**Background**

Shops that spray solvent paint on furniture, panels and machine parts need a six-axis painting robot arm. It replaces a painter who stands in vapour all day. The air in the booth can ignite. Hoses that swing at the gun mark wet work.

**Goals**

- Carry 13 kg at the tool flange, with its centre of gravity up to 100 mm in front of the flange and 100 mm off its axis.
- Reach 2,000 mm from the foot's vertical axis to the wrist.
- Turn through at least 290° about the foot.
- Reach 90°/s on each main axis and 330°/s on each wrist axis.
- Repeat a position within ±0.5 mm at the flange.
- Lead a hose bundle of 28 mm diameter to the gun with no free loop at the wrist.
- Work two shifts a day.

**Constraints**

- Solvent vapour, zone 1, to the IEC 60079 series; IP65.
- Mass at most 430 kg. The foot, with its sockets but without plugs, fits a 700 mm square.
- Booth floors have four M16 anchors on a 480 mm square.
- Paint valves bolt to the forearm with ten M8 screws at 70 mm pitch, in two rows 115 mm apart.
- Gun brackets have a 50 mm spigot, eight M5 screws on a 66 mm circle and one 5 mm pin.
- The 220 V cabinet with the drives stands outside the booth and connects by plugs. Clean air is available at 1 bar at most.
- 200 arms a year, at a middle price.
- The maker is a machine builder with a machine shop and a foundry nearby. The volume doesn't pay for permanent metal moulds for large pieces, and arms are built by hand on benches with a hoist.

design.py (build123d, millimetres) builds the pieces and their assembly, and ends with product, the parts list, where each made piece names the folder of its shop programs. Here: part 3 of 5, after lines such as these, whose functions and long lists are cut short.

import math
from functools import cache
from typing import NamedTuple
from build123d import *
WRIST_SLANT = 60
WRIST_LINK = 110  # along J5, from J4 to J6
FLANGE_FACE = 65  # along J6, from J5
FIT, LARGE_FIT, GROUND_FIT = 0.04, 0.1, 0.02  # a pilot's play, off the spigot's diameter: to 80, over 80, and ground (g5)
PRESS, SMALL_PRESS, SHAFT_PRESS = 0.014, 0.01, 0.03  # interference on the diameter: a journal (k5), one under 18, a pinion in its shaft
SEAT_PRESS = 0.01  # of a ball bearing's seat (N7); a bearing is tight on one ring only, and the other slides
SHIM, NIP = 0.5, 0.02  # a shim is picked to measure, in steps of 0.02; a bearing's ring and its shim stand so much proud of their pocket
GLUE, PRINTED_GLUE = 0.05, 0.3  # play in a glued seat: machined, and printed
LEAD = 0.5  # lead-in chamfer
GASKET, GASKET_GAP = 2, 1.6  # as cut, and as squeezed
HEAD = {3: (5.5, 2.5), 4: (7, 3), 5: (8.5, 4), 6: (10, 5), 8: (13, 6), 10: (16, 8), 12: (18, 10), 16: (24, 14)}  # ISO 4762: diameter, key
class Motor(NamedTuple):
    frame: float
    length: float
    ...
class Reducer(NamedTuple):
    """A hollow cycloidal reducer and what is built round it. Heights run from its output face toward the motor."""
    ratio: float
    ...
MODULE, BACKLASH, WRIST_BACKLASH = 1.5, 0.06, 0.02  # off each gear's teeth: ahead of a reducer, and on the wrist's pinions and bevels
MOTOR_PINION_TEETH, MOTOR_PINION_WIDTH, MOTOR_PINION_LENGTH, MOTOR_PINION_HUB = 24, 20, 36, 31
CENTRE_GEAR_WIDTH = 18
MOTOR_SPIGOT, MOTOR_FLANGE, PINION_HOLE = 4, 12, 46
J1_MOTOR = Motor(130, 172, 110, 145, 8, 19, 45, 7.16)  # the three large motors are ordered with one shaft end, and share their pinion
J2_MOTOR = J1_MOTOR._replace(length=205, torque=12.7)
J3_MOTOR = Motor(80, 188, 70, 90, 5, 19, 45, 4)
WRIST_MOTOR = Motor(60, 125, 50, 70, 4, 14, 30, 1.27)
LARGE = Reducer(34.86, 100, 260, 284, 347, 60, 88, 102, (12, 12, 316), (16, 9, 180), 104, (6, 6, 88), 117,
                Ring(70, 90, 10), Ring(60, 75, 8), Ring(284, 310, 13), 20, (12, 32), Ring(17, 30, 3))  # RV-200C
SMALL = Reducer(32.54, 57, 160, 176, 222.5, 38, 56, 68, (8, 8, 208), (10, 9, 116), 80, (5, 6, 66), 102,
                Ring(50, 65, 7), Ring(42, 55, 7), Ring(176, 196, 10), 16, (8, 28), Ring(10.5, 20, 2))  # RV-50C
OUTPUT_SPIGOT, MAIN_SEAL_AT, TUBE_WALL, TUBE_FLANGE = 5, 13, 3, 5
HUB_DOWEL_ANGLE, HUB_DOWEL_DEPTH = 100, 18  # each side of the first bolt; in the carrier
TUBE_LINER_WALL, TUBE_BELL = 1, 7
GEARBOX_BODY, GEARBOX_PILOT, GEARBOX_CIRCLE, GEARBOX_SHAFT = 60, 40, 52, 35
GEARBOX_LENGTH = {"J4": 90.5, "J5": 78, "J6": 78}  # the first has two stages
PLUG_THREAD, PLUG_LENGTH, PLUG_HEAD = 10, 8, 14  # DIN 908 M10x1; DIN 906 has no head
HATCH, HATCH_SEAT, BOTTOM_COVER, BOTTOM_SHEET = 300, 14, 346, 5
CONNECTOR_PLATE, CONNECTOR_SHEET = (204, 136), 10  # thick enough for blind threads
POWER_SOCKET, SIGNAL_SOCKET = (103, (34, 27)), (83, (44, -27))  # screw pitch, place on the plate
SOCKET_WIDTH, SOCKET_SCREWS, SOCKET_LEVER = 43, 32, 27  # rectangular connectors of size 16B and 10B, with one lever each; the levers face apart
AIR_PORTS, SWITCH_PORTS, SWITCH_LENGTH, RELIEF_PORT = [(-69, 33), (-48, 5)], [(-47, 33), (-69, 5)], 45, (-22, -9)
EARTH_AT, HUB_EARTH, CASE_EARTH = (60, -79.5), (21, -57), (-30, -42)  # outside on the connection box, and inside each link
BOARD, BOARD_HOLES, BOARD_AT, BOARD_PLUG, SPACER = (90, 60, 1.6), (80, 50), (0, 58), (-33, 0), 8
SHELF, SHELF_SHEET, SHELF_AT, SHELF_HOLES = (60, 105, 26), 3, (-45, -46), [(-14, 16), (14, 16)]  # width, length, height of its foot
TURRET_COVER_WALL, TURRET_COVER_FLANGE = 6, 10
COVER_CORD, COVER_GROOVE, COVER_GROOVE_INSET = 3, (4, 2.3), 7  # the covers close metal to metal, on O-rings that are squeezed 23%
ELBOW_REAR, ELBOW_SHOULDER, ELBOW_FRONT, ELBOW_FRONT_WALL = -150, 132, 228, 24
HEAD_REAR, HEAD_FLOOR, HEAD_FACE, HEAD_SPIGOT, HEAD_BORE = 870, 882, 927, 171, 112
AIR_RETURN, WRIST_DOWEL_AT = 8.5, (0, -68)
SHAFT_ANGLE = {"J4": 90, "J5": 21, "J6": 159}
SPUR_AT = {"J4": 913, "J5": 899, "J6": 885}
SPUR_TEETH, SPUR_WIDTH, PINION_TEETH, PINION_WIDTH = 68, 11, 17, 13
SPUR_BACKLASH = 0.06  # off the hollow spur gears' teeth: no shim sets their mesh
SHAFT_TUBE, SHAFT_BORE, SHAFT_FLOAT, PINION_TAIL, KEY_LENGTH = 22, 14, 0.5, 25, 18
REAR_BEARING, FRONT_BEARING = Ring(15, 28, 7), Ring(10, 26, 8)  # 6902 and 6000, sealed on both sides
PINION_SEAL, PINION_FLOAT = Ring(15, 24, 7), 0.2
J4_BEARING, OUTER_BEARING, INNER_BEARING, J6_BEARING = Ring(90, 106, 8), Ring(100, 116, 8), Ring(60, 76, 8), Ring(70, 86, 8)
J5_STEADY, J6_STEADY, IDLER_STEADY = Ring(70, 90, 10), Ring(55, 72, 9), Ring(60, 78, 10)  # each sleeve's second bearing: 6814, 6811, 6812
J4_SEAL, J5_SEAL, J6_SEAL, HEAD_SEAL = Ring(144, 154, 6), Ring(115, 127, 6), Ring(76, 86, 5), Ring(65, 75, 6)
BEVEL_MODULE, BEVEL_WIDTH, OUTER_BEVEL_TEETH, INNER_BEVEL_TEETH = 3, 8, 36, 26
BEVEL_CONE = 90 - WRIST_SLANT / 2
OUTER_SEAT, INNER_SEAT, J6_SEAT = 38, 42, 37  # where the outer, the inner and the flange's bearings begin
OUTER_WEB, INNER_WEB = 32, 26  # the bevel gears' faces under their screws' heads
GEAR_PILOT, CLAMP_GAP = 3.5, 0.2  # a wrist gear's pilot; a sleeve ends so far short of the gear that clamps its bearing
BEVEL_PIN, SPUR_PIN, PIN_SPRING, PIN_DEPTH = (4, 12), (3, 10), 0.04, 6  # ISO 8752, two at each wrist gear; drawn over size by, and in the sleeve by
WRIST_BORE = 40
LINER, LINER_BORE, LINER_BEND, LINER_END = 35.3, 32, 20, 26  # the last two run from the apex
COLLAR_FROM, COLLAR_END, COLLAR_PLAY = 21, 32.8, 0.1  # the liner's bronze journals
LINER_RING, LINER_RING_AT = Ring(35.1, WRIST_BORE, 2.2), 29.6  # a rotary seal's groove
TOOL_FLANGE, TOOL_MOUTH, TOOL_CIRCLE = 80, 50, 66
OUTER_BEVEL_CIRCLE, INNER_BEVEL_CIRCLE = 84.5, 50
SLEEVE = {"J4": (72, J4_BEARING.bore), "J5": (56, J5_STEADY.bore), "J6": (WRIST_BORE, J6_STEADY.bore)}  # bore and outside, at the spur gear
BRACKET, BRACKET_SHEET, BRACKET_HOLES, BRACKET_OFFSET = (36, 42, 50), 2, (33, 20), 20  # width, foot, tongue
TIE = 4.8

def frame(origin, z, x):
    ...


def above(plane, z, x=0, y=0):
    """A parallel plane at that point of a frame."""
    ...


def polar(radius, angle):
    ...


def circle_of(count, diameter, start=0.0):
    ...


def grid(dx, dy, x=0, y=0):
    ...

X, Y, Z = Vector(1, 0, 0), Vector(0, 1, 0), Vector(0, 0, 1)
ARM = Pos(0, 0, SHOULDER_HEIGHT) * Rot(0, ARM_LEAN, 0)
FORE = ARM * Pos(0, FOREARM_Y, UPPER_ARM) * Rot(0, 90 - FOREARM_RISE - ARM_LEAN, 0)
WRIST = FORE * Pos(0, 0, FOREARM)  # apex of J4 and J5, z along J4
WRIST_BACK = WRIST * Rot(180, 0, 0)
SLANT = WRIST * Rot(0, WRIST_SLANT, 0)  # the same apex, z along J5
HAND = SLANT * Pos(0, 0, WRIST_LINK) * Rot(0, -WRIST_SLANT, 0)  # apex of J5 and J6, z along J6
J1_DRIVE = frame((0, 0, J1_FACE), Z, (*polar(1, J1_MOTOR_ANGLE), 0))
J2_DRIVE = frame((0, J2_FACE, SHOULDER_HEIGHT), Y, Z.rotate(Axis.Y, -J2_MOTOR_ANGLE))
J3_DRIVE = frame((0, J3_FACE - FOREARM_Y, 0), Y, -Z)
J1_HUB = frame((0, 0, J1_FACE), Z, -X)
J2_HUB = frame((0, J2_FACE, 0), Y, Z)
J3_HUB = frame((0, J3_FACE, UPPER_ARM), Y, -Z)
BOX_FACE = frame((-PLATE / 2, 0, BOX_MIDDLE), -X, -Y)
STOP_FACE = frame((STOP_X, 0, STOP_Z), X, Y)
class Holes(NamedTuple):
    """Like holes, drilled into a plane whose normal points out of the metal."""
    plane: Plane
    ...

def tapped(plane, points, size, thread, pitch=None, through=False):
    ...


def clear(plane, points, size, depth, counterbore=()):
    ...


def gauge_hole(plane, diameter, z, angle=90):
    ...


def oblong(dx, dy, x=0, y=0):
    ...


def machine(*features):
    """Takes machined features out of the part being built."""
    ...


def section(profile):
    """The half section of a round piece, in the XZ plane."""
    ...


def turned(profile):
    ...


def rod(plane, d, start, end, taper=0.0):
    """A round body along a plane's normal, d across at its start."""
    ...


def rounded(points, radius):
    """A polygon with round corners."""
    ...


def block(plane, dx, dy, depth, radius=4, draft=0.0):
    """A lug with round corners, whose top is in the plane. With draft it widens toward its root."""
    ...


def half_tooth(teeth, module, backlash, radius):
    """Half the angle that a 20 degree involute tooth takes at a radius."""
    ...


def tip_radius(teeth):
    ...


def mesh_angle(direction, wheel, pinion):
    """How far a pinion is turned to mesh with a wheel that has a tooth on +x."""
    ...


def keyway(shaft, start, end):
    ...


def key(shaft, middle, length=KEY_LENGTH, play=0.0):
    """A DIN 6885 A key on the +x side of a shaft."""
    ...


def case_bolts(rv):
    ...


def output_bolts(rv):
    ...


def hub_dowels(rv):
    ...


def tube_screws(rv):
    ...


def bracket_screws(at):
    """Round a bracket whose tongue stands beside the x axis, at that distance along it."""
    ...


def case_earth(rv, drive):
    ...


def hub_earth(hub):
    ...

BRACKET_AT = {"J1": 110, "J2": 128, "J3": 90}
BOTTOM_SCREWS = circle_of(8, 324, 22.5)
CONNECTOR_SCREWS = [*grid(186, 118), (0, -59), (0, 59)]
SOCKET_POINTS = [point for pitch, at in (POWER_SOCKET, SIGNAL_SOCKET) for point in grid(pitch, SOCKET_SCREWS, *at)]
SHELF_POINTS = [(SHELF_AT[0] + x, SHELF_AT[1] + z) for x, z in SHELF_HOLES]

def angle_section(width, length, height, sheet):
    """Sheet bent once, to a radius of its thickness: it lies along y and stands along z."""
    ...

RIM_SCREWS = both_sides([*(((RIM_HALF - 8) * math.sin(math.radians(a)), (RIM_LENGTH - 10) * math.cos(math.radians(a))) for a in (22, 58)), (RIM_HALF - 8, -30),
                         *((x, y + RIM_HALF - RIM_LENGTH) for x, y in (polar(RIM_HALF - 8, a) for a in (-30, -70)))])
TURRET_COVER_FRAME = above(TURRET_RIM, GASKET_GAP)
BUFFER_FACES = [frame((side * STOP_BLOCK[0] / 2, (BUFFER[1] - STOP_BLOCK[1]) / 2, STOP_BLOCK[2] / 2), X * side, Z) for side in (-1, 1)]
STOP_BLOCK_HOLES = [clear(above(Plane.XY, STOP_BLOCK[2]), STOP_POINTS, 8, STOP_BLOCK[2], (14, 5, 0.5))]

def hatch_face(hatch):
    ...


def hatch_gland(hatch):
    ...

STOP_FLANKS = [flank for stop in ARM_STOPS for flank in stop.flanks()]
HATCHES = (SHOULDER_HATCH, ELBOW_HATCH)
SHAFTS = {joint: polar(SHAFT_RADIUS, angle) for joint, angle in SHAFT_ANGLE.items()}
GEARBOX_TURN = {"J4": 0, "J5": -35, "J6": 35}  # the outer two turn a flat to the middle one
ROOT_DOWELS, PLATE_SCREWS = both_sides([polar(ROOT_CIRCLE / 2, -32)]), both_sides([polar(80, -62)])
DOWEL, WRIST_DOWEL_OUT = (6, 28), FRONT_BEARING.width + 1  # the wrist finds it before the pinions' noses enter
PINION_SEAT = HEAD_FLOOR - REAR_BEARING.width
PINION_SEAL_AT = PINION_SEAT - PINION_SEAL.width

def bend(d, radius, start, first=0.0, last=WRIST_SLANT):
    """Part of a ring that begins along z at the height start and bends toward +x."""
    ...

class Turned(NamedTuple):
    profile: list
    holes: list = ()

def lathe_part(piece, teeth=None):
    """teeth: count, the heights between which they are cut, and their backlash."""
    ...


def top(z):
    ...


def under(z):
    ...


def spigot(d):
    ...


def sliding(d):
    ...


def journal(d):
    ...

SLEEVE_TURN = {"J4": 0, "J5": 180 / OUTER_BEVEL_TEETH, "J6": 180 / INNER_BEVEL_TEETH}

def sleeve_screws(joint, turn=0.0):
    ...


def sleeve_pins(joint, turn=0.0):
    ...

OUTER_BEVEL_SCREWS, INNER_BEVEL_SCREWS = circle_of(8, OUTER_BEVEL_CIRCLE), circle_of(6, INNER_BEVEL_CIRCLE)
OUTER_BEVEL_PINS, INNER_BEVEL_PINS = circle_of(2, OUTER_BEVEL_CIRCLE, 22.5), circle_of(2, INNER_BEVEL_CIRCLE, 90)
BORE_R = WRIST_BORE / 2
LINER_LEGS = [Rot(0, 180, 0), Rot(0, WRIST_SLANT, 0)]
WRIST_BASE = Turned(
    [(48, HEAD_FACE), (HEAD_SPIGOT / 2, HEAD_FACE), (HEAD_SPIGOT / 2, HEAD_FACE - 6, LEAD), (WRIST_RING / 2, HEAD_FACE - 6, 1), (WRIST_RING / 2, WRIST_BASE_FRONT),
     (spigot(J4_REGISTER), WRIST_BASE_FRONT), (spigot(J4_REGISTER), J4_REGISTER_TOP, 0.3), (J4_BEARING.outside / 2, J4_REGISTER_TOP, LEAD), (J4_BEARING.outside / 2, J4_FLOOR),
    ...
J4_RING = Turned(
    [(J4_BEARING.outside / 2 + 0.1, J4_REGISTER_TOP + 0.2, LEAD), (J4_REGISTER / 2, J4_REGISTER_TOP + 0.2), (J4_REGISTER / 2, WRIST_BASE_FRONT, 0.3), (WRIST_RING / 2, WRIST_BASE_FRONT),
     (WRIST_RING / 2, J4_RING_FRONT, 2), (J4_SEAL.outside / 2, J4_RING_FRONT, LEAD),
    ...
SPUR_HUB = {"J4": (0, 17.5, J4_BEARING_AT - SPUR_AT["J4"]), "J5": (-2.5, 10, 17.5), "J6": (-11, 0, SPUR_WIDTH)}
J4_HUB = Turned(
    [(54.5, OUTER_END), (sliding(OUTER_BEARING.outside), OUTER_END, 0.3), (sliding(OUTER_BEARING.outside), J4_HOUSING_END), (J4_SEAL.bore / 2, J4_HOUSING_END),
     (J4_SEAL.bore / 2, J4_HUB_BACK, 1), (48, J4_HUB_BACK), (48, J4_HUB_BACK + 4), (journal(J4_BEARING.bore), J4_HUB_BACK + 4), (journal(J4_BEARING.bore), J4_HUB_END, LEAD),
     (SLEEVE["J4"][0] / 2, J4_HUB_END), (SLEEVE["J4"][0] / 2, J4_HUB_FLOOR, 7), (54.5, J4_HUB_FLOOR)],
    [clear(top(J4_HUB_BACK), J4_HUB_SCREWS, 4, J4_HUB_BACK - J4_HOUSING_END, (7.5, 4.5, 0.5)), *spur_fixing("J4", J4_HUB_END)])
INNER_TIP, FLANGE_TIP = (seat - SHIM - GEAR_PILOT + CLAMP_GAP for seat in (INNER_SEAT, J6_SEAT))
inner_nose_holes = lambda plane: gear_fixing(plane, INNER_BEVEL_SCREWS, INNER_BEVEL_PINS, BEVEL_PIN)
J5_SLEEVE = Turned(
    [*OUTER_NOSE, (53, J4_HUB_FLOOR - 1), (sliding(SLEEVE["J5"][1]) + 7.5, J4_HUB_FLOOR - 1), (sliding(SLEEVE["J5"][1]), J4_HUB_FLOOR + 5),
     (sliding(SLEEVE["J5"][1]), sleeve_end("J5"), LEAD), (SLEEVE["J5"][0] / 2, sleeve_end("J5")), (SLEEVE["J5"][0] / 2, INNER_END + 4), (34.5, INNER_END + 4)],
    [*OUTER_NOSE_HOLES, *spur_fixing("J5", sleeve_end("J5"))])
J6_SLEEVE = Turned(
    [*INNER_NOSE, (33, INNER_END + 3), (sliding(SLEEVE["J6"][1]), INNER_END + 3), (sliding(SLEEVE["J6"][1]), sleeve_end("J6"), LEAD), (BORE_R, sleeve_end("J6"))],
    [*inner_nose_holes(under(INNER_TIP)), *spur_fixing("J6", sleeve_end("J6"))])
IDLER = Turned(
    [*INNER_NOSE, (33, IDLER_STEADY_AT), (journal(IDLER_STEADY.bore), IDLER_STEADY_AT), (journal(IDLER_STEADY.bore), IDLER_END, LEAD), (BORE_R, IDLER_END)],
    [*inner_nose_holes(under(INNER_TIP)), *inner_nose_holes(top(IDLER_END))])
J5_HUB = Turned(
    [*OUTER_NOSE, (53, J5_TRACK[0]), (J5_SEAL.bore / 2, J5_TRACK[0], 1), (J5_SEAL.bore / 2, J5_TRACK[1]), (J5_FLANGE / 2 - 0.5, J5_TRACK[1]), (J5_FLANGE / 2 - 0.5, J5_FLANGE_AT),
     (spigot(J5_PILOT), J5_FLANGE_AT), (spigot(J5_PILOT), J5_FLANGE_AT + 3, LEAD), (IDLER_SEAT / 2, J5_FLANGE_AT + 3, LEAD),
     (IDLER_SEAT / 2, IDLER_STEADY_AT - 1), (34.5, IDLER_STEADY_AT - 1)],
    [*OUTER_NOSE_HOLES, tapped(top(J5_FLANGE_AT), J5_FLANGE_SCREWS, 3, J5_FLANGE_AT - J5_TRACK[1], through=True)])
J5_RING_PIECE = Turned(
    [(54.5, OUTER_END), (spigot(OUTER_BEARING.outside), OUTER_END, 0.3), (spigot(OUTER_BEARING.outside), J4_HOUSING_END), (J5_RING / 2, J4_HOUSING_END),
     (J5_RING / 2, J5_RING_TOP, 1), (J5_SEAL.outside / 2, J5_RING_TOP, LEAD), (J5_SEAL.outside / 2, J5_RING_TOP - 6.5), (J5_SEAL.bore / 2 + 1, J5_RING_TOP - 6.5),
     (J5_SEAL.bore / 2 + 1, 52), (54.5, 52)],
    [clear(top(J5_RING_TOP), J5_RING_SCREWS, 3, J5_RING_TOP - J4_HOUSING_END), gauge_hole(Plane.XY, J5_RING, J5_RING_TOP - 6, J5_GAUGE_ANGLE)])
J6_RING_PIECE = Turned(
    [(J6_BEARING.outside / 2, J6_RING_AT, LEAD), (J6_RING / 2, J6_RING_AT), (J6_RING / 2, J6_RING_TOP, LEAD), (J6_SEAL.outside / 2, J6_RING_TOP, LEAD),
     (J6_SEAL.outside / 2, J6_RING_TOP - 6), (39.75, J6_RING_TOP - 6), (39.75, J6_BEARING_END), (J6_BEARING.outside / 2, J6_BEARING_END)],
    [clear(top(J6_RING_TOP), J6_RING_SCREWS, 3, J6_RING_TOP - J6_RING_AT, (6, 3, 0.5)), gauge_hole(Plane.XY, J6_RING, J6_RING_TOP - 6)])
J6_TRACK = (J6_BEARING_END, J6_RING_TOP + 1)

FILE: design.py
TOOL_FLANGE_PIECE = Turned(  # tool face: eight M5 and a pin hole round a 50 H7 mouth
    [(BORE_R, FLANGE_TIP), (journal(J6_BEARING.bore), FLANGE_TIP, LEAD), (journal(J6_BEARING.bore), J6_TRACK[0]), (J6_SEAL.bore / 2, J6_TRACK[0], LEAD),
     (J6_SEAL.bore / 2, J6_TRACK[1]), (TOOL_FLANGE / 2, J6_TRACK[1]), (TOOL_FLANGE / 2, FLANGE_FACE, 1), (TOOL_MOUTH / 2, FLANGE_FACE, LEAD), (TOOL_MOUTH / 2, FLANGE_FACE - 14), (BORE_R, FLANGE_FACE - 17)],
    [*inner_nose_holes(under(FLANGE_TIP)), tapped(top(FLANGE_FACE), circle_of(8, TOOL_CIRCLE, 22.5), 5, 10), Holes(top(FLANGE_FACE), [(TOOL_CIRCLE / 2, 0)], 5, 9, reamed=True),
     gauge_hole(Plane.XY, TOOL_FLANGE, FLANGE_FACE - 5, 90 - SLEEVE_TURN["J6"])])


def make_wrist_base():
    return lathe_part(WRIST_BASE)


def make_j4_ring():
    return lathe_part(J4_RING)


def make_j4_hub():
    return lathe_part(J4_HUB)


def make_j5_sleeve():
    return lathe_part(J5_SLEEVE)


def make_j6_sleeve():
    return lathe_part(J6_SLEEVE)


def make_idler_sleeve():
    return lathe_part(IDLER)


def make_j5_hub():
    return lathe_part(J5_HUB)


def make_j5_ring():
    return lathe_part(J5_RING_PIECE)


def make_j6_ring():
    return lathe_part(J6_RING_PIECE)


def make_tool_flange():
    return lathe_part(TOOL_FLANGE_PIECE)


def make_wrist_liner():
    """Keeps hoses, paint and fingers from the bevel gears, and their grease in. Its two collars run in the bores of two meshing gears, and as they stand at an angle it can neither turn nor shift."""
    leg = turned([(LINER_BORE / 2, LINER_BEND), (LINER / 2, LINER_BEND), (LINER / 2, LINER_END), (LINER_BORE / 2, LINER_END)])
    radius = LINER_BEND / math.tan(math.radians(WRIST_SLANT / 2))
    with BuildPart() as part:
        add(bend(LINER, radius, -LINER_BEND))
        add(bend(LINER_BORE, radius, -LINER_BEND), mode=Mode.SUBTRACT)
        add([way * leg for way in LINER_LEGS])
    return part.part


COLLAR_R, COLLAR_SOCKET = (WRIST_BORE - COLLAR_PLAY) / 2, (LINER + PRINTED_GLUE) / 2
COLLAR = Turned([(COLLAR_SOCKET, COLLAR_FROM, 0.3), (COLLAR_R, COLLAR_FROM, 0.3), (COLLAR_R, COLLAR_END, 0.3), (LINER_BORE / 2, COLLAR_END, 1), (LINER_BORE / 2, LINER_END), (COLLAR_SOCKET, LINER_END)])


def make_liner_collar():
    with BuildPart() as part:
        revolve(section(COLLAR.profile), Axis.Z)
        with BuildSketch(Plane.XZ), Locations((LINER_RING.bore / 2, LINER_RING_AT)):
            Rectangle(WRIST_BORE / 2, LINER_RING.width, align=(Align.MIN, Align.CENTER))
        revolve(axis=Axis.Z, mode=Mode.SUBTRACT)
    return part.part


# ---------------------------------------------------------------- shims
# One lies behind each crossed roller bearing's outer ring, so that the next piece clamps it; one behind each bevel gear sets its mesh to 0.04 of backlash.
SHIM_PLAY = 0.3


def shim(bore, outside):
    with BuildPart() as part:
        with BuildSketch():
            Circle(outside / 2)
            Circle(bore / 2, mode=Mode.SUBTRACT)
        extrude(amount=SHIM)
    return part.part


def make_j4_bearing_shim():
    return shim(J4_BEARING.outside - 7, J4_BEARING.outside - SHIM_PLAY)


def make_outer_bearing_shim():
    return shim(OUTER_BEARING.outside - 7, OUTER_BEARING.outside - SHIM_PLAY)


def make_j6_bearing_shim():
    return shim(J6_BEARING.outside - 7, J6_BEARING.outside - SHIM_PLAY)


def make_small_shim():
    """It fits the inner bearings' outer rings, and the flange's bevel gear."""
    return shim(J6_BEARING.bore + SHIM_PLAY, INNER_BEARING.outside - SHIM_PLAY)


def make_outer_bevel_shim():
    return shim(OUTER_BEVEL_CIRCLE + BEVEL_PIN[0] + 1, 2 * OUTER_BEVEL.boss)


def make_inner_bevel_shim():
    return shim(INNER_BEARING.bore + SHIM_PLAY, 2 * INNER_BEVEL.boss)

# ---------------------------------------------------------------- spur gears and their shafts
def steady_end(joint):
    """Where the bearing ends that a spur gear holds, short of its screws' heads."""
    return SPUR_HUB[joint][1] - 3.5


def spur_blank(joint):
    bore, seat = (d / 2 for d in SLEEVE[joint])
    (start, web, face), tip = SPUR_HUB[joint], tip_radius(SPUR_TEETH)
    if joint == "J6":
        rear, front = [(seat, web), (seat, start), (HEAD_SEAL.bore / 2, start, 1), (HEAD_SEAL.bore / 2, 0)], []
    else:
        steady, boss = (J5_STEADY, 47.5) if joint == "J4" else (J6_STEADY, 40)
        pocket = (steady.outside - SEAT_PRESS) / 2
        rear = [(pocket - 1, web), (pocket - 1, steady_end(joint)), (pocket, steady_end(joint)), (pocket, start, LEAD), *[(boss, start), (boss, 0)] * (start < 0)]
        front = [(boss, SPUR_WIDTH), (boss, face)]
    floor = face - GEAR_PILOT
    return Turned([(bore, web), *rear, (tip, 0, 0.3), (tip, SPUR_WIDTH, 0.3), *front, (seat, face, 0.3), (seat, floor), (bore, floor)],
                  [clear(top(floor), sleeve_screws(joint), 3, floor - web), Holes(top(floor), sleeve_pins(joint), SPUR_PIN[0], floor - web, True)])


SPUR_CUT = (SPUR_TEETH, 0, SPUR_WIDTH, SPUR_BACKLASH)


def make_j4_gear():
    return lathe_part(spur_blank("J4"), SPUR_CUT)


def make_j5_gear():
    return lathe_part(spur_blank("J5"), SPUR_CUT)


def make_j6_gear():
    return lathe_part(spur_blank("J6"), SPUR_CUT)


PINION_SHOULDER = PINION_SEAL_AT - 1
PINION_KEY_AT = PINION_SHOULDER - PINION_TAIL / 2 - 0.5


def pinion_teeth(joint):
    return PINION_TEETH, SPUR_AT[joint] - 1, SPUR_AT[joint] - 1 + PINION_WIDTH, WRIST_BACKLASH


def pinion_blank(joint):
    """Tail, seal track, rear journal, teeth, and a nose that slides into the front bearing."""
    _, start, end, _ = pinion_teeth(joint)
    tip, tail, nose = tip_radius(PINION_TEETH), PINION_SHOULDER - PINION_TAIL, HEAD_FACE + FRONT_BEARING.width
    tube, track, rear, front = (SHAFT_BORE + SHAFT_PRESS) / 2, spigot(PINION_SEAL.bore), journal(REAR_BEARING.bore), sliding(FRONT_BEARING.bore)
    return Turned([(0, tail), (tube, tail, 1), (tube, PINION_SHOULDER - LEAD), (track, PINION_SHOULDER), (track, PINION_SEAT), (rear, PINION_SEAT), (rear, HEAD_FLOOR),
                   (9, HEAD_FLOOR), (9, start), (tip, start, 0.3), (tip, end, 0.3), (6.25, end), (6.25, HEAD_FACE - PINION_FLOAT), (front, HEAD_FACE - PINION_FLOAT), (front, nose, 1), (0, nose)])


def pinion_shaft(joint):
    with BuildPart() as part:
        add(lathe_part(pinion_blank(joint), pinion_teeth(joint)))
        add(key(SHAFT_BORE, PINION_KEY_AT), mode=Mode.SUBTRACT)
    return part.part


def make_j4_pinion():
    return pinion_shaft("J4")


def make_j5_pinion():
    return pinion_shaft("J5")


def make_j6_pinion():
    return pinion_shaft("J6")


SHAFT_FROM, SHAFT_KEYWAY, SHAFT_SOCKET, SHAFT_RAW = ELBOW_FRONT + 5 + SHAFT_FLOAT, 31, 34, 13
SHAFT_LENGTH = PINION_SHOULDER - SHAFT_FLOAT - SHAFT_FROM
DRIVE_SHAFT = Turned([(SHAFT_BORE / 2, 0, LEAD), (SHAFT_TUBE / 2, 0, 1), (SHAFT_TUBE / 2, SHAFT_LENGTH, 1), (SHAFT_BORE / 2, SHAFT_LENGTH, LEAD),
                      (SHAFT_BORE / 2, SHAFT_LENGTH - SHAFT_SOCKET), (SHAFT_RAW / 2, SHAFT_LENGTH - SHAFT_SOCKET), (SHAFT_RAW / 2, SHAFT_SOCKET), (SHAFT_BORE / 2, SHAFT_SOCKET)])


def make_drive_shaft():
    with BuildPart() as part:
        revolve(section(DRIVE_SHAFT.profile), Axis.Z)
        add([keyway(SHAFT_BORE, 0, SHAFT_KEYWAY), keyway(SHAFT_BORE, SHAFT_LENGTH - SHAFT_KEYWAY, SHAFT_LENGTH)], mode=Mode.SUBTRACT)
    return part.part


MOTOR_PINION = Turned([(J1_MOTOR.shaft / 2, 0, LEAD), (tip_radius(MOTOR_PINION_TEETH), 0, 0.3), (tip_radius(MOTOR_PINION_TEETH), MOTOR_PINION_WIDTH, 0.3),
                       (MOTOR_PINION_HUB / 2, MOTOR_PINION_WIDTH), (MOTOR_PINION_HUB / 2, MOTOR_PINION_LENGTH, LEAD), (J1_MOTOR.shaft / 2, MOTOR_PINION_LENGTH, LEAD)])


def make_motor_pinion():
    with BuildPart() as part:
        add(lathe_part(MOTOR_PINION, (MOTOR_PINION_TEETH, 0, MOTOR_PINION_WIDTH, BACKLASH)))
        add(keyway(J1_MOTOR.shaft, 0, MOTOR_PINION_LENGTH), mode=Mode.SUBTRACT)
    return part.part


def gear_bolts(rv):
    return circle_of(*rv.gear_bolts[1:])


def centre_gear_blank(rv):
    """Dished on the reducer's side, with a journal for its bearing; z = 0 is its face toward the reducer."""
    tip, bore, seat, shoulder = tip_radius(rv.teeth), rv.tube_seal.bore / 2 + 1.5, journal(rv.bearing.bore), rv.ceiling - rv.gear
    size, width, collar = rv.gear_bolts[0], CENTRE_GEAR_WIDTH, rv.bearing.bore / 2 + 2
    return Turned([(bore, 2), (rv.sleeve / 2, 2), (rv.sleeve / 2, 0, LEAD), (tip, 0, 0.3), (tip, width, 0.3), (collar, width), (collar, shoulder), (seat, shoulder),
                   (seat, shoulder + rv.bearing.width, LEAD), (bore, shoulder + rv.bearing.width)],
                  [clear(top(width), gear_bolts(rv), size, width - 2, (HEAD[size][0] + 1, size + 0.5, 0.5))])


def make_large_centre_gear():
    return lathe_part(centre_gear_blank(LARGE), (LARGE.teeth, 0, CENTRE_GEAR_WIDTH, BACKLASH))


def make_small_centre_gear():
    return lathe_part(centre_gear_blank(SMALL), (SMALL.teeth, 0, CENTRE_GEAR_WIDTH, BACKLASH))


def tube_ends(rv):
    return -rv.hub - TUBE_FLANGE, rv.motor_face - 0.5


def tube_blank(rv):
    """Screwed to the hub, it leads the cables through reducer and gear, and carries the inner seal's track."""
    r, (start, end) = rv.tube_seal.bore / 2, tube_ends(rv)
    return Turned([(r - TUBE_WALL, start, LEAD), (rv.tube_flange / 2, start, LEAD), (rv.tube_flange / 2, -rv.hub), (r, -rv.hub), (r, end, 1), (r - TUBE_WALL, end, LEAD)],
                  [clear(under(start), tube_screws(rv), 5, TUBE_FLANGE)])


def make_large_cable_tube():
    return lathe_part(tube_blank(LARGE))


def make_small_cable_tube():
    return lathe_part(tube_blank(SMALL))


def tube_liner(rv):
    """Keeps the twisting harness off the steel, with a bell mouth where it turns out of the tube."""
    outside, (start, end) = (rv.tube_seal.bore - PRINTED_GLUE) / 2 - TUBE_WALL, tube_ends(rv)
    bore = outside - TUBE_LINER_WALL
    with BuildPart() as part:
        with BuildSketch(Plane.XZ):
            with BuildLine():
                Polyline((bore, start), (bore, end), (outside, end), (outside, start), (bore + TUBE_BELL, start), (bore + TUBE_BELL, start - TUBE_BELL))
                RadiusArc((bore + TUBE_BELL, start - TUBE_BELL), (bore, start), TUBE_BELL)
            make_face()
        revolve(axis=Axis.Z)
    return part.part


def make_large_tube_liner():
    return tube_liner(LARGE)


def make_small_tube_liner():
    return tube_liner(SMALL)


BRACKET_SLOTS, BRACKET_SLOT = [(x, z) for x in (-10, 10) for z in (18, 40)], (6, 8)


def make_cable_bracket():
    """The harness is tied to its tongue through the slots."""
    t = BRACKET_SHEET
    with BuildPart() as part:
        add(angle_section(*BRACKET, t))
        machine(clear(top(t), [(x, y - BRACKET_OFFSET) for x, y in bracket_screws(0)], 5, t))
        with BuildSketch(Plane.XZ), Locations(BRACKET_SLOTS):
            SlotOverall(BRACKET_SLOT[1], BRACKET_SLOT[0], rotation=90)
        extrude(amount=-t, mode=Mode.SUBTRACT)
    return part.part


def make_tie(radius, shift):
    """A cable tie, drawn tight round a bundle of that radius and through two slots of a bracket; shift: how far the bundle lies off them."""
    span = 2 * BRACKET_SLOTS[-1][0] + 1
    with BuildPart() as part:
        with BuildSketch() as loop:
            with Locations((shift, -BRACKET_OFFSET)):
                Circle(radius)
            Polygon((span / 2, 0), (-span / 2, 0), (shift - radius + 1, -BRACKET_OFFSET), (shift + radius - 1, -BRACKET_OFFSET), align=None)
            Rectangle(4 * radius, radius, align=(Align.CENTER, Align.MIN), mode=Mode.SUBTRACT)
            Rectangle(span, BRACKET_SHEET + 1, align=(Align.CENTER, Align.MIN))
            add(offset(loop.face(), -1, mode=Mode.PRIVATE), mode=Mode.SUBTRACT)
        extrude(amount=TIE / 2, both=True)
        with Locations((0, BRACKET_SHEET)):
            Box(7, 5, TIE + 3, align=(Align.CENTER, Align.MIN, Align.CENTER))
    return part.part


# ---------------------------------------------------------------- bevel gears
class Bevel(NamedTuple):
    """A straight bevel gear with its apex at the origin and a tooth space on +x."""
    teeth: int
    bore: float
    web: float  # the face under the screws' heads
    back: float  # the face on its shim
    boss: float
    pilot: float
    reach: float  # the pilot's end: beyond the back for a spigot, short of it for a recess
    screws: list
    pins: list

    cone = property(lambda s: BEVEL_MODULE * s.teeth / 2 / math.sin(math.radians(BEVEL_CONE)))
    floor = property(lambda s: min(s.back, s.reach))  # the face toward the sleeve's end

    def point(self, height, share=1.0):
        """(r, z) at that height over the pitch cone at the heel, moved toward the apex to a share of its distance."""
        (z, r), (dr, dz) = polar(self.cone, BEVEL_CONE), polar(height, BEVEL_CONE)
        return (r + dr) * share, (z - dz) * share

    def blank(self):
        toe, tip, root = 1 - BEVEL_WIDTH / self.cone, BEVEL_MODULE, -1.25 * BEVEL_MODULE - 0.5
        heel = self.point(root)
        rim = [(heel[0], self.back)] if self.boss >= heel[0] - 0.5 else [(self.boss, heel[1] + (heel[0] - self.boss) * 1.2), (self.boss, self.back)]
        if self.reach > self.back:
            pilot = [(sliding(self.pilot), self.back), (sliding(self.pilot), self.reach, 0.3)]
        else:
            pilot = [(self.pilot / 2, self.back, 0.3), (self.pilot / 2, self.reach)]
        face, thick = under(self.web), self.floor - self.web
        return Turned([(self.bore / 2, self.web, 1), (self.point(root, toe)[0], self.web), self.point(root, toe), (*self.point(tip, toe), 0.3), self.point(tip), heel, *rim, *pilot, (self.bore / 2, self.reach)],
                      [clear(face, self.screws, 3, thick), Holes(face, self.pins, BEVEL_PIN[0], thick, True)])

    def flank(self, height):
        """A point of the space's flank at the heel: the involute of the spur gear on the back cone."""
        virtual = self.teeth / math.cos(math.radians(BEVEL_CONE))
        radius = BEVEL_MODULE * virtual / 2 + height
        angle = (180 / virtual - half_tooth(virtual, BEVEL_MODULE, WRIST_BACKLASH, radius)) * virtual / self.teeth
        r, z = self.point(height)
        return Vector(*polar(r, angle), z)

    def space(self):
        wires = []
        for share in (1 - (BEVEL_WIDTH + 2) / self.cone, 1.05):
            left = [self.flank(h * BEVEL_MODULE) * share for h in (-1.25, 0, 1.15)]
            right = [Vector(p.X, -p.Y, p.Z) for p in left]
            wires.append(Wire([Edge.make_three_point_arc(*left), Edge.make_line(left[2], right[2]), Edge.make_three_point_arc(*right[::-1]), Edge.make_line(right[0], left[0])]))
        return Solid.make_loft(wires, ruled=True)


OUTER_BEVEL = Bevel(OUTER_BEVEL_TEETH, 71, OUTER_WEB, OUTER_SEAT - SHIM, 52, INNER_BEARING.outside, INNER_SEAT - SHIM + NIP, OUTER_BEVEL_SCREWS, OUTER_BEVEL_PINS)
INNER_BEVEL = Bevel(INNER_BEVEL_TEETH, WRIST_BORE, INNER_WEB, INNER_SEAT - SHIM, 33, INNER_BEARING.bore, INNER_TIP - CLAMP_GAP, INNER_BEVEL_SCREWS, INNER_BEVEL_PINS)
FLANGE_BEVEL = INNER_BEVEL._replace(back=J6_SEAT - SHIM, boss=37, pilot=J6_BEARING.bore, reach=FLANGE_TIP - CLAMP_GAP)


def bevel_gear(bevel):
    space = bevel.space()
    with BuildPart() as part:
        revolve(section(bevel.blank().profile), Axis.Z)
        add([space.rotate(Axis.Z, 360 * k / bevel.teeth) for k in range(bevel.teeth)], mode=Mode.SUBTRACT)
        machine(*bevel.blank().holes)
    return part.part


def make_outer_bevel_gear():
    return bevel_gear(OUTER_BEVEL)


def make_inner_bevel_gear():
    return bevel_gear(INNER_BEVEL)


def make_flange_bevel_gear():
    return bevel_gear(FLANGE_BEVEL)


# ================================================================ bought pieces
@cache
def make_screw(size, length):
    """ISO 4762."""
    head, key_size = HEAD[size]
    with BuildPart() as part:
        revolve(section([(0, -length), (size / 2, -length, min(0.12 * size, 0.6)), (size / 2, 0), (head / 2, 0), (head / 2, size, 0.08 * size), (0, size)]), Axis.Z)
        with BuildSketch(Plane.XY.offset(size)):
            RegularPolygon(key_size / 2, 6, major_radius=False)
        extrude(amount=-0.55 * size, mode=Mode.SUBTRACT)
    return part.part


def make_plug():
    with BuildPart() as part:
        revolve(section([(0, -PLUG_LENGTH), (PLUG_THREAD / 2, -PLUG_LENGTH, LEAD), (PLUG_THREAD / 2, 0), (PLUG_HEAD / 2, 0), (PLUG_HEAD / 2, 3, LEAD), (0, 3)]), Axis.Z)
        with BuildSketch(Plane.XY.offset(3)):
            RegularPolygon(2.5, 6, major_radius=False)
        extrude(amount=-5, mode=Mode.SUBTRACT)
    return part.part


def make_taper_plug():
    """DIN 906; it seals in its thread, and sits flush. Drawn without its taper"""
    with BuildPart() as part:
        revolve(section([(0, -PLUG_LENGTH), (PLUG_THREAD / 2, -PLUG_LENGTH, LEAD), (PLUG_THREAD / 2, 0), (0, 0)]), Axis.Z)
        with BuildSketch():
            RegularPolygon(2.5, 6, major_radius=False)
        extrude(amount=-4, mode=Mode.SUBTRACT)
    return part.part


def make_spring_pin(d, length):
    """ISO 8752."""
    r = (d + PIN_SPRING) / 2
    with BuildPart() as part:
        revolve(section([(0.3 * d, 0), (r, 0, 0.3), (r, length, 0.3), (0.3 * d, length)]), Axis.Z)
        Box(d, 0.1 * d, length, align=(Align.MIN, Align.CENTER, Align.MIN), mode=Mode.SUBTRACT)
    return part.part


def make_ring(bore, outside, width):
    with BuildPart() as part:
        revolve(section([(bore / 2, 0, 0.3), (outside / 2, 0, 0.3), (outside / 2, width, 0.3), (bore / 2, width, 0.3)]), Axis.Z)
    return part.part


def raceway(ring):
    """Where a bearing's two rings are drawn to part."""
    crossed_roller = ring in (J4_BEARING, OUTER_BEARING, INNER_BEARING, J6_BEARING)
    return ring.bore + (0.5 if crossed_roller else 0.34) * (ring.outside - ring.bore)


def make_inner_ring(ring):
    return make_ring(ring.bore, raceway(ring) - 0.25, ring.width)


def make_outer_ring(ring):
    return make_ring(raceway(ring) + 0.25, ring.outside, ring.width)


def make_seal(ring):
    """A lip seal: a cup, a lip that is drawn 0.15 into its shaft, and a dust lip behind it."""
    shaft, seat, w = ring.bore / 2, ring.outside / 2, ring.width
    wall = (seat - shaft) / 4
    with BuildPart() as part:
        revolve(section([(shaft - 0.05, 0), (seat, 0, 0.3), (seat, w, 0.3), (seat - wall, w), (seat - wall, wall), (shaft + 1.8 * wall, wall), (shaft + wall, 0.8 * w),
                         (shaft - 0.15, 0.7 * w), (shaft - 0.15, 0.6 * w), (shaft + 0.7 * wall, 0.2 * w), (shaft - 0.05, 0.06 * w)]), Axis.Z)
    return part.part


def make_double_seal(ring):
    """Two lips back to back: purge air presses one on, and grease the other."""
    shaft, seat, w = ring.bore / 2, ring.outside / 2, ring.width
    wall = (seat - shaft) / 4
    half = [(seat, w, 0.3), (seat - wall, w), (seat - wall, 0.6 * w), (shaft + 1.8 * wall, 0.6 * w), (shaft + wall, 0.92 * w), (shaft - 0.15, 0.85 * w), (shaft - 0.15, 0.78 * w)]
    with BuildPart() as part:
        revolve(section([*half, (shaft + wall, w / 2), *((r, w - z, *broken) for r, z, *broken in reversed(half))]), Axis.Z)
    return part.part


def make_liner_ring():
    """A PTFE ring on a rubber one that presses it out, drawn as one and 0.1 into its bore"""
    return make_ring(LINER_RING.bore, LINER_RING.outside + 0.2, LINER_RING.width - 0.2)


def make_cover_ring(hatch):
    """An O-ring, laid in its oblong groove."""
    gland = hatch_gland(hatch)
    with BuildPart() as part:
        with BuildSketch(mode=Mode.PRIVATE) as path:
            SlotCenterToCenter(gland.centres, 2 * gland.radius, rotation=90)
        with BuildSketch(frame(path.wire() @ 0, path.wire() % 0, Z)):
            Circle(COVER_CORD / 2)
        sweep(path=path.wire())
    return part.part


def make_dowel(d, length):
    with BuildPart() as part:
        revolve(section([(0, 0), (d / 2, 0, 0.6), (d / 2, length, 0.6), (0, length)]), Axis.Z)
    return part.part


def carrier_threads(rv):
    return tapped(under(0), output_bolts(rv), rv.output_bolts[0], 1.9 * rv.output_bolts[0])


def sleeve_threads(rv):
    return tapped(top(rv.gear + 2), gear_bolts(rv), rv.gear_bolts[0], 11, through=True)


def make_reducer_carrier(rv):
    body = rv.output / 2 - 8
    with BuildPart() as part:
        revolve(section([(rv.bore / 2, 0), (spigot(rv.output), 0, LEAD), (spigot(rv.output), OUTPUT_SPIGOT + 1), (body, OUTPUT_SPIGOT + 1), (body, rv.length), (rv.bore / 2, rv.length)]), Axis.Z)
        machine(carrier_threads(rv), Holes(under(0), hub_dowels(rv), rv.dowel[0], HUB_DOWEL_DEPTH + 1))
    return part.part


def bolt_recess(rv):
    return 13 if rv is LARGE else 0


def make_reducer_case(rv):
    bore, start, end, size = rv.output / 2 - 7.9, OUTPUT_SPIGOT + 2, rv.length - 3, rv.case_bolts[0]
    with BuildPart() as part:
        revolve(section([(bore, start), (rv.case / 2, start, 1.5), (rv.case / 2, rv.flange_from), (rv.flange / 2, rv.flange_from, 1), (rv.flange / 2, rv.flange_to, 1),
                         (spigot(rv.case), rv.flange_to), (spigot(rv.case), end, 1), (bore, end)]), Axis.Z)
        machine(clear(under(rv.flange_from), case_bolts(rv), size, rv.flange_to - rv.flange_from, (20, bolt_recess(rv), 0.5) if bolt_recess(rv) else ()))
    return part.part


def make_reducer_sleeve(rv):  # the reducer's hollow input pinion, without its teeth
    bore = rv.tube_seal.bore / 2 + 1.5
    with BuildPart() as part:
        revolve(section([(bore, rv.length / 2), (rv.bore / 2 - 0.05, rv.length / 2), (rv.bore / 2 - 0.05, rv.length + 1), (spigot(rv.sleeve), rv.length + 1),
                         (spigot(rv.sleeve), rv.gear + 2, LEAD), (bore, rv.gear + 2)]), Axis.Z)
        machine(sleeve_threads(rv))
    return part.part


def motor_parts(motor):
    """Where the brake and the encoder begin."""
    return 0.6 * motor.length, 0.82 * motor.length


def motor_flange(motor):
    return MOTOR_FLANGE if motor.frame > 100 else 8


def motor_plugs(motor):
    """Where the power and the encoder cable enter their angled plugs, and the way that the plugs point."""
    way = 1 if motor is WRIST_MOTOR else -1
    brake, encoder = motor_parts(motor)
    return [Vector(-10, motor.frame / 2 + 9, brake - 14 + way * 12), Vector(10, motor.frame / 2 + 9, (encoder + motor.length) / 2 + way * 10)], Z * way


def motor_body(motor):
    """A square with its corners cleared for the screws."""
    with BuildSketch() as outline:
        Rectangle(motor.frame, motor.frame)
        with PolarLocations(motor.circle / 2 + 20, 4, 45):
            SlotCenterToCenter(40, HEAD[motor.bolt][0] + 3, mode=Mode.SUBTRACT)
    return outline.face()


def make_motor(motor):
    """Flange, stator and power plug. z = 0 is the flange's face."""
    brake, flange = motor_parts(motor)[0], motor_flange(motor)
    with BuildPart() as part:
        with BuildSketch():
            Rectangle(motor.frame, motor.frame)
            Circle(motor.circle / 2 + 1.3 * motor.bolt, mode=Mode.INTERSECT)
        extrude(amount=flange)
        extrude(Pos(0, 0, flange) * motor_body(motor), brake - flange)
        add(rod(Plane.XY, motor.pilot - FIT, 0, -MOTOR_SPIGOT))
        add(block(frame((-10, motor.frame / 2 + 17, brake - 14), Y, X), 16, 24, 18, 3))
        add([rod(Plane.XY, motor.shaft + 6.1, -MOTOR_SPIGOT, brake), rod(Plane.XY, 0.5 * motor.frame + 1, flange + 6, brake - 6)], mode=Mode.SUBTRACT)
        machine(clear(top(flange), circle_of(4, motor.circle, 45), motor.bolt, flange))
    return part.part


def make_brake(motor):
    brake, encoder = motor_parts(motor)
    with BuildPart() as part:
        extrude(Pos(0, 0, brake) * motor_body(motor), encoder - brake)
        add([rod(Plane.XY, motor.shaft + 6.1, brake, encoder), rod(Plane.XY, 0.6 * motor.frame + 1, brake + 5, brake + 11)], mode=Mode.SUBTRACT)
    return part.part


def make_encoder(motor):
    encoder, r = motor_parts(motor)[1], 0.36 * motor.frame + 4
    with BuildPart() as part:
        revolve(section([(r - 3, encoder), (r, encoder), (r, motor.length, 3), (0, motor.length), (0, motor.length - 3), (r - 3, motor.length - 3, 2)]), Axis.Z)
        add(block(frame((10, motor.frame / 2 + 16, (encoder + motor.length) / 2), Y, X), 14, 20, motor.frame / 2 + 16 - math.sqrt(r * r - 17 ** 2), 3))
    return part.part


SHAFT_COLLAR = J1_MOTOR.shaft_length + 1 - MOTOR_PINION_LENGTH


def rotor_thread(motor):
    return tapped(under(-motor.shaft_length), [(0, 0)], 6, 16)


def make_rotor(motor):
    """Shaft, magnets, brake disc and encoder disc. The shaft carries a key, and the large ones an end thread for the pinion."""
    brake, encoder = motor_parts(motor)
    r, magnets, flange = motor.shaft / 2 + 3, motor.frame / 4, motor_flange(motor)
    large = motor is not WRIST_MOTOR
    collar, end = -SHAFT_COLLAR if large else -MOTOR_SPIGOT, spigot(motor.shaft)
    with BuildPart() as part:
        revolve(section([(0, -motor.shaft_length), (end, -motor.shaft_length, LEAD), (end, collar), (r, collar), (r, flange + 7), (magnets, flange + 7), (magnets, brake - 7),
                         (r, brake - 7), (r, brake + 6), (0.3 * motor.frame, brake + 6), (0.3 * motor.frame, brake + 10), (r, brake + 10), (r, encoder + 6),
                         (magnets, encoder + 6), (magnets, encoder + 8), (0, encoder + 8)]), Axis.Z)
        add(key(motor.shaft, (collar - motor.shaft_length) / 2, 28 if large else KEY_LENGTH, FIT))
        if large:
            machine(rotor_thread(motor))
    return part.part


SET_SCREW = (4, 5)
CLAMP_TURN = {"J4": -45, "J5": -45, "J6": 45}  # each input hub's screw faces the motor cover's opening


def gearbox_threads(joint):
    return [tapped(under(0), circle_of(4, GEARBOX_CIRCLE, 45), 5, 10), tapped(top(GEARBOX_LENGTH[joint]), circle_of(4, WRIST_MOTOR.circle, 45), 4, 10)]


def clamp_thread(joint):
    return tapped(frame((0, 13, GEARBOX_LENGTH[joint] - 16), Y, X), [(0, 0)], 4, 7, through=True)


def make_set_screw():
    """ISO 4026."""
    size, length = SET_SCREW
    with BuildPart() as part:
        revolve(section([(0, -length), (size / 2, -length, 0.45), (size / 2, 0), (0, 0)]), Axis.Z)
        with BuildSketch():
            RegularPolygon(size / 4, 6, major_radius=False)
        extrude(amount=-size / 2, mode=Mode.SUBTRACT)
    return part.part


def make_gearbox(joint):
    length = GEARBOX_LENGTH[joint]
    adapter, stages = length - 26, length - 34
    with BuildPart() as part:
        revolve(section([(0, -3), (spigot(GEARBOX_PILOT), -3, LEAD), (spigot(GEARBOX_PILOT), 0), (GEARBOX_BODY / 2, 0, LEAD), (GEARBOX_BODY / 2, adapter), (0, adapter)]), Axis.Z)
        with BuildSketch(Plane.XY.offset(adapter)):
            Rectangle(WRIST_MOTOR.frame, WRIST_MOTOR.frame)
            Circle(WRIST_MOTOR.circle / 2 + 5, mode=Mode.INTERSECT)
        extrude(amount=length - adapter)
        revolve(section([(0, -3), (8.55, -3), (8.55, 16), (23, 16), (23, stages), (13.05, stages), (13.05, length - 5), (WRIST_MOTOR.pilot / 2, length - 5),
                         (WRIST_MOTOR.pilot / 2, length), (0, length)]), Axis.Z, mode=Mode.SUBTRACT)
        add(Rot(0, 0, CLAMP_TURN[joint]) * rod(clamp_thread(joint).plane, 6, -2, 30), mode=Mode.SUBTRACT)
        machine(*gearbox_threads(joint))
    return part.part


def make_gearbox_output(joint):
    end = GEARBOX_LENGTH[joint] - 35
    with BuildPart() as part:
        revolve(section([(0, -GEARBOX_SHAFT), (spigot(SHAFT_BORE), -GEARBOX_SHAFT, LEAD), (spigot(SHAFT_BORE), -5), (8.5, -5), (8.5, 16.5), (22, 16.5), (22, end), (6, end), (6, 24), (0, 24)]), Axis.Z)
        add(key(SHAFT_BORE, -20, 25, FIT))
    return part.part


def make_gearbox_input(joint):
    """Sun and keyed hub."""
    length = GEARBOX_LENGTH[joint]
    hub, bottom, end = length - 34, length - WRIST_MOTOR.shaft_length - 1, length - 6
    with BuildPart() as part:
        revolve(section([(0, 24.5), (5.9, 24.5), (5.9, hub), (13, hub), (13, end), (WRIST_MOTOR.shaft / 2, end), (WRIST_MOTOR.shaft / 2, bottom), (0, bottom)]), Axis.Z)
        add(keyway(WRIST_MOTOR.shaft, bottom, end), mode=Mode.SUBTRACT)
        machine(clamp_thread(joint))
    return part.part


def make_socket(pitch):
    """A keyed bulkhead housing with its insert, and its lever swung down on the +y side; z = 0 is the panel's outer face."""
    with BuildPart() as part:
        with Locations((0, SOCKET_LEVER, 20)):
            Box(pitch - 7.6, SOCKET_LEVER + 5, 8, align=(Align.CENTER, Align.MAX, Align.CENTER))
        with Locations((0, SOCKET_LEVER - 3, 20)):
            Box(pitch - 10, SOCKET_LEVER + 5, 8, align=(Align.CENTER, Align.MAX, Align.CENTER), mode=Mode.SUBTRACT)
        extrude(rounded(oblong(pitch + 10, SOCKET_WIDTH), 4), 4)
        extrude(rounded(oblong(pitch - 10, SOCKET_WIDTH - 1), 5), 28)
        extrude(rounded(oblong(pitch - 19, 33), 3), -20)
        extrude(Pos(0, 0, 16) * rounded(oblong(pitch - 18, 34), 3), 12, mode=Mode.SUBTRACT)
        with Locations((pitch / 2 - 20, 16, 22)):
            Box(5, 4, 12)
        machine(clear(top(4), grid(pitch, SOCKET_SCREWS), 4, 4))
    return part.part


def make_air_fitting():
    """Push-in bulkhead union for 8 mm tube, M16x1.5."""
    with BuildPart() as part:
        with BuildSketch():
            RegularPolygon(9.5, 6, major_radius=False)
        extrude(amount=6)
        add([rod(Plane.XY, 16, 0, -18), rod(Plane.XY, 14, 6, 16)])
        add(rod(Plane.XY, 8, -18, 16), mode=Mode.SUBTRACT)
    return part.part


def make_relief_valve():
    """Holds the enclosure, and so every lip seal, to 15 kPa if the purge box's outlet sticks. M16x1.5; its poppet is not drawn"""
    with BuildPart() as part:
        with BuildSketch():
            RegularPolygon(9.5, 6, major_radius=False)
        extrude(amount=8)
        add([rod(Plane.XY, 16, 0, -CONNECTOR_SHEET), rod(Plane.XY, 18, 8, 30)])
        add([rod(Plane.XY, 11, -CONNECTOR_SHEET, 6), rod(Plane.XY, 14, 30, 27)], mode=Mode.SUBTRACT)
    return part.part


def make_pressure_switch():
    """Its body stands in the cavity, and its threaded port takes the outside air as reference."""
    with BuildPart() as part:
        with BuildSketch():
            RegularPolygon(11, 6, major_radius=False)
        extrude(amount=8)
        add([rod(Plane.XY, 22, 8, SWITCH_LENGTH), rod(Plane.XY, PLUG_THREAD, 0, -CONNECTOR_SHEET)])
        add(rod(Plane.XY, 3, -CONNECTOR_SHEET, 4), mode=Mode.SUBTRACT)
    return part.part


def make_spacer():
    with BuildPart() as part:
        with BuildSketch():
            RegularPolygon(2.75, 6, major_radius=False)
        extrude(amount=SPACER)
        add(rod(Plane.XY, 3, 0, -SHELF_SHEET))
        add(rod(Plane.XY, 3, SPACER, 1.5), mode=Mode.SUBTRACT)
    return part.part


# ================================================================ where things sit
BOTTOM = Pos(0, 0, HATCH_SEAT - GASKET_GAP - BOTTOM_SHEET)
PANEL = above(BOX_FACE, GASKET_GAP).location
PANEL_FACE = PANEL * Pos(0, 0, CONNECTOR_SHEET)
SHELF_PLACE = PANEL * frame((*SHELF_AT, 0), Y, X).location
BOARD_PLACE = SHELF_PLACE * Pos(*BOARD_AT, SHELF_SHEET + SPACER) * Rot(0, 0, -90)
SQUEEZE = Pos(0, 0, (GASKET_GAP - GASKET) / 2)
FLIP = Rot(180, 0, 0)
POWER_PLACE, SIGNAL_PLACE = PANEL_FACE * Pos(*POWER_SOCKET[1]), PANEL_FACE * Pos(*SIGNAL_SOCKET[1]) * Rot(0, 0, 180)
SWITCH_PLACES = [PANEL * Pos(*at) * FLIP for at in SWITCH_PORTS]
HEAD_Z = lambda z: FORE * Pos(0, 0, z)


class Drive(NamedTuple):
    """One of the three main joints: its units, the frames of its housing and hub, and the bodies that these belong to."""
    rv: Reducer
    motor: Motor
    housing: Location
    hub: Location
    case_body: str
    hub_body: str
    motor_turn: float  # which way the plugs face

    def at(self, z):
        return self.housing * Pos(0, 0, z)

    gear = property(lambda s: s.at(s.rv.gear))
    motor_place = property(lambda s: s.housing * Pos(s.rv.centres, 0, s.rv.motor_face) * Rot(0, 0, s.motor_turn))
    rotor = property(lambda s: s.housing * Pos(s.rv.centres, 0, s.rv.motor_face) * Rot(0, 0, mesh_angle(0, s.rv.teeth, MOTOR_PINION_TEETH)))
    pinion = property(lambda s: s.rotor * Pos(0, 0, -SHAFT_COLLAR - MOTOR_PINION_LENGTH))
    washer = property(lambda s: s.pinion * FLIP)
    bearing = property(lambda s: s.at(s.rv.ceiling))
    tube_seal = property(lambda s: s.at(s.rv.ceiling + s.rv.bearing.width + 1))
    main_seal = property(lambda s: s.hub * Pos(0, 0, MAIN_SEAL_AT + s.rv.main_seal.width) * FLIP)
    hub_washers = property(lambda s: spots(s.hub * FLIP, output_bolts(s.rv), s.rv.hub))
    dowels = property(lambda s: spots(s.hub * FLIP, hub_dowels(s.rv), -HUB_DOWEL_DEPTH))


DRIVES = {"J1": Drive(LARGE, J1_MOTOR, J1_DRIVE.location, J1_HUB.location, "turret", "base", 180),
          "J2": Drive(LARGE, J2_MOTOR, J2_DRIVE.location, ARM * J2_HUB.location, "turret", "upper arm", 0),
          "J3": Drive(SMALL, J3_MOTOR, FORE * J3_DRIVE.location, ARM * J3_HUB.location, "forearm", "upper arm", 90)}
J1, J2, J3 = DRIVES.values()
HUB_BRACKETS = {joint: d.hub * Pos(BRACKET_AT[joint], 0, -d.rv.hub) * FLIP * Pos(0, BRACKET_OFFSET) for joint, d in DRIVES.items()}
CASE_BRACKETS = {joint: d.at(d.rv.motor_face) * Rot(0, 0, 90) * Pos(0, BRACKET_OFFSET) for joint, d in DRIVES.items()}
HUB_TIES = [place * frame((10 if joint == "J1" else -10, 0, 29), -X, Z).location for joint, place in HUB_BRACKETS.items()]
CASE_TIES = [place * Pos(0, 0, BRACKET_SLOTS[joint == "J3"][1]) for joint, place in CASE_BRACKETS.items()]
WASHER = (6.4, 24, 2)  # holds a pinion on its motor

SHAFT_PLACE = {joint: FORE * Pos(*at) * Rot(0, 0, mesh_angle(SHAFT_ANGLE[joint], SPUR_TEETH, PINION_TEETH)) for joint, at in SHAFTS.items()}
GEARBOX_PLACE = {joint: FORE * Pos(*at, ELBOW_FRONT) * Rot(0, 0, GEARBOX_TURN[joint]) * Rot(0, 180, 0) for joint, at in SHAFTS.items()}
WRIST_MOTOR_PLACE = {joint: place * Pos(0, 0, GEARBOX_LENGTH[joint]) for joint, place in GEARBOX_PLACE.items()}
INPUT_PLACE = {joint: place * Rot(0, 0, CLAMP_TURN[joint]) for joint, place in GEARBOX_PLACE.items()}
SET_SCREW_PLACE = {joint: place * clamp_thread(joint).plane.location * Pos(0, 0, spigot(WRIST_MOTOR.shaft) + SET_SCREW[1] - 13) for joint, place in INPUT_PLACE.items()}
OUTPUT_PLACE = {joint: place * Pos(0, 0, ELBOW_FRONT) * FLIP for joint, place in SHAFT_PLACE.items()}
J5_SLEEVE_PLACE, J6_SLEEVE_PLACE = (WRIST_BACK * Rot(0, 0, SLEEVE_TURN[joint]) for joint in ("J5", "J6"))
FLANGE_PLACE = HAND * Rot(0, 0, SLEEVE_TURN["J6"])

LINER_PLACES = [WRIST, SLANT * Pos(0, 0, WRIST_LINK) * Rot(0, 0, 180)]
COLLAR_PLACES = [place * leg for place in LINER_PLACES for leg in LINER_LEGS]
LINER_RINGS = [place * Pos(0, 0, LINER_RING_AT - LINER_RING.width / 2 + 0.1) for place in COLLAR_PLACES]
SPUR_PLACE = {joint: HEAD_Z(z) for joint, z in SPUR_AT.items()}
J5_STEADY_PLACE, J6_STEADY_PLACE = (SPUR_PLACE[joint] * Pos(0, 0, steady_end(joint) - ring.width) for joint, ring in (("J4", J5_STEADY), ("J5", J6_STEADY)))
BEVEL_AXES = [WRIST_BACK, SLANT]
on_axes = lambda z, *more: [place * Pos(0, 0, z) for place in (*BEVEL_AXES, *more)]
# The spring pins of each wrist gear, by the name of its screws: the pins, their sleeve's place, and its holes for them.
GEAR_PINS = {"J4 gear screw": ("Spur pin", WRIST_BACK, J4_HUB.holes[-1]), "J5 gear screw": ("Spur pin", J5_SLEEVE_PLACE, J5_SLEEVE.holes[-1]),
             "J6 gear screw": ("Spur pin", J6_SLEEVE_PLACE, J6_SLEEVE.holes[-1]),
             "J5 sleeve bevel screw": ("Bevel pin", J5_SLEEVE_PLACE, J5_SLEEVE.holes[1]), "J6 sleeve bevel screw": ("Bevel pin", J6_SLEEVE_PLACE, J6_SLEEVE.holes[1]),
             "J5 hub bevel screw": ("Bevel pin", SLANT, J5_HUB.holes[1]), "Idler rear screw": ("Bevel pin", SLANT, IDLER.holes[1]),
             "Idler front screw": ("Bevel pin", SLANT, IDLER.holes[-1]), "Flange bevel screw": ("Bevel pin", FLANGE_PLACE, TOOL_FLANGE_PIECE.holes[1])}


def pin_places(kind):
    return [place * spot for pin, place, holes in GEAR_PINS.values() if pin == kind for spot in holes.places(-PIN_DEPTH)]


class Screws(NamedTuple):
    size: int
    length: int
    places: list
    body: str


def heads(place, holes, lift=0.0):
    """Where the screws of those holes bear: in their counterbores, or lifted by what they clamp."""
    return [place * spot for spot in holes.places(lift - (holes.counterbore[1] if holes.counterbore else 0))]


def spots(place, points, z):
    return [place * Pos(x, y, z) for x, y in points]


def drive_screws(joint):
    d = DRIVES[joint]
    rv, large = d.rv, d.rv is LARGE
    return {f"{joint} case bolt": Screws(rv.case_bolts[0], 35 if large else 30, spots(d.at(rv.flange_from + bolt_recess(rv)) * FLIP, case_bolts(rv), 0), d.case_body),
            f"{joint} hub bolt": Screws(rv.output_bolts[0], 50 if large else 35, spots(d.hub * FLIP, output_bolts(rv), rv.hub + rv.washer.width), d.hub_body),
            f"{joint} gear screw": Screws(rv.gear_bolts[0], 18 if large else 20, heads(d.gear, centre_gear_blank(rv).holes[0]), f"{joint} centre gear"),
            f"{joint} motor screw": Screws(d.motor.bolt, 25 if large else 16, spots(d.motor_place, circle_of(4, d.motor.circle, 45), MOTOR_FLANGE if large else 8), d.case_body),
            f"{joint} pinion screw": Screws(6, 16, [d.washer * Pos(0, 0, WASHER[2])], f"{joint} rotor"),
            f"{joint} tube screw": Screws(5, 12, heads(d.hub, tube_blank(rv).holes[0]), d.hub_body),
            f"{joint} hub bracket screw": Screws(5, 10, spots(HUB_BRACKETS[joint] * Pos(0, -BRACKET_OFFSET), bracket_screws(0), BRACKET_SHEET), d.hub_body),
            f"{joint} case bracket screw": Screws(5, 10, spots(CASE_BRACKETS[joint] * Pos(0, -BRACKET_OFFSET), bracket_screws(0), BRACKET_SHEET), d.case_body)}


COVER_PLACE = {hatch: ARM * hatch_face(hatch).location for hatch in HATCHES}
IN_GLAND = Pos(0, 0, -COVER_GROOVE[1] / 2)
BUFFER_PLACES = [*(STOP_FACE.location * face.location for face in BUFFER_FACES), *(ARM * flank.location for flank in STOP_FLANKS)]
DOWEL_PLACES = [FORE * Pos(*at, ELBOW_FRONT - 10) for at in ROOT_DOWELS] + [FORE * Pos(*WRIST_DOWEL_AT, HEAD_FACE + WRIST_DOWEL_OUT - DOWEL[1])]
BONDS = {"Base": ("base", hub_earth(J1_HUB).places()[0]), "Turret": ("turret", case_earth(LARGE, J1_DRIVE).places()[0]),
         "Arm": ("upper arm", ARM * hub_earth(J2_HUB).places()[0]), "Elbow": ("forearm", FORE * case_earth(SMALL, J3_DRIVE).places()[0])}
# Screws are class 12.9 with zinc flake, and go in with locking compound. The hub bolts pull 70 kN (M16) and 28 kN (M10): about 150 and 128 MPa under their washers.
# Plugs, unions and switches come with their sealing rings. Machined joints that have no gasket (reducers, motors, cable tubes,
# motor plate, wrist) are closed with flange sealant, which has no thickness here
SCREWS = {
    **drive_screws("J1"), **drive_screws("J2"), **drive_screws("J3"),
    "Bottom cover screw": Screws(6, 16, spots(BOTTOM * FLIP, BOTTOM_SCREWS, 0), "base"),
    "Connector plate screw": Screws(6, 22, spots(PANEL_FACE, CONNECTOR_SCREWS, 0), "base"),
    "Socket screw": Screws(4, 8, spots(PANEL_FACE, SOCKET_POINTS, 4), "base"),
    "Earth screw": Screws(6, 10, spots(BOX_FACE.location, [EARTH_AT], 0), "base"),
    **{f"{link} bonding screw": Screws(5, 8, [place], body) for link, (body, place) in BONDS.items()},
    "Board screw": Screws(3, 6, spots(BOARD_PLACE, grid(*BOARD_HOLES), BOARD[2]), "base"),
    "Shelf screw": Screws(4, 8, [PANEL * Pos(*at, -SHELF_SHEET) * FLIP for at in SHELF_POINTS], "base"),
    "Turret cover screw": Screws(6, 22, spots(TURRET_COVER_FRAME.location, RIM_SCREWS, TURRET_COVER_FLANGE), "turret"),
    "Stop block screw": Screws(8, 30, heads(STOP_FACE.location, STOP_BLOCK_HOLES[0]), "turret"),
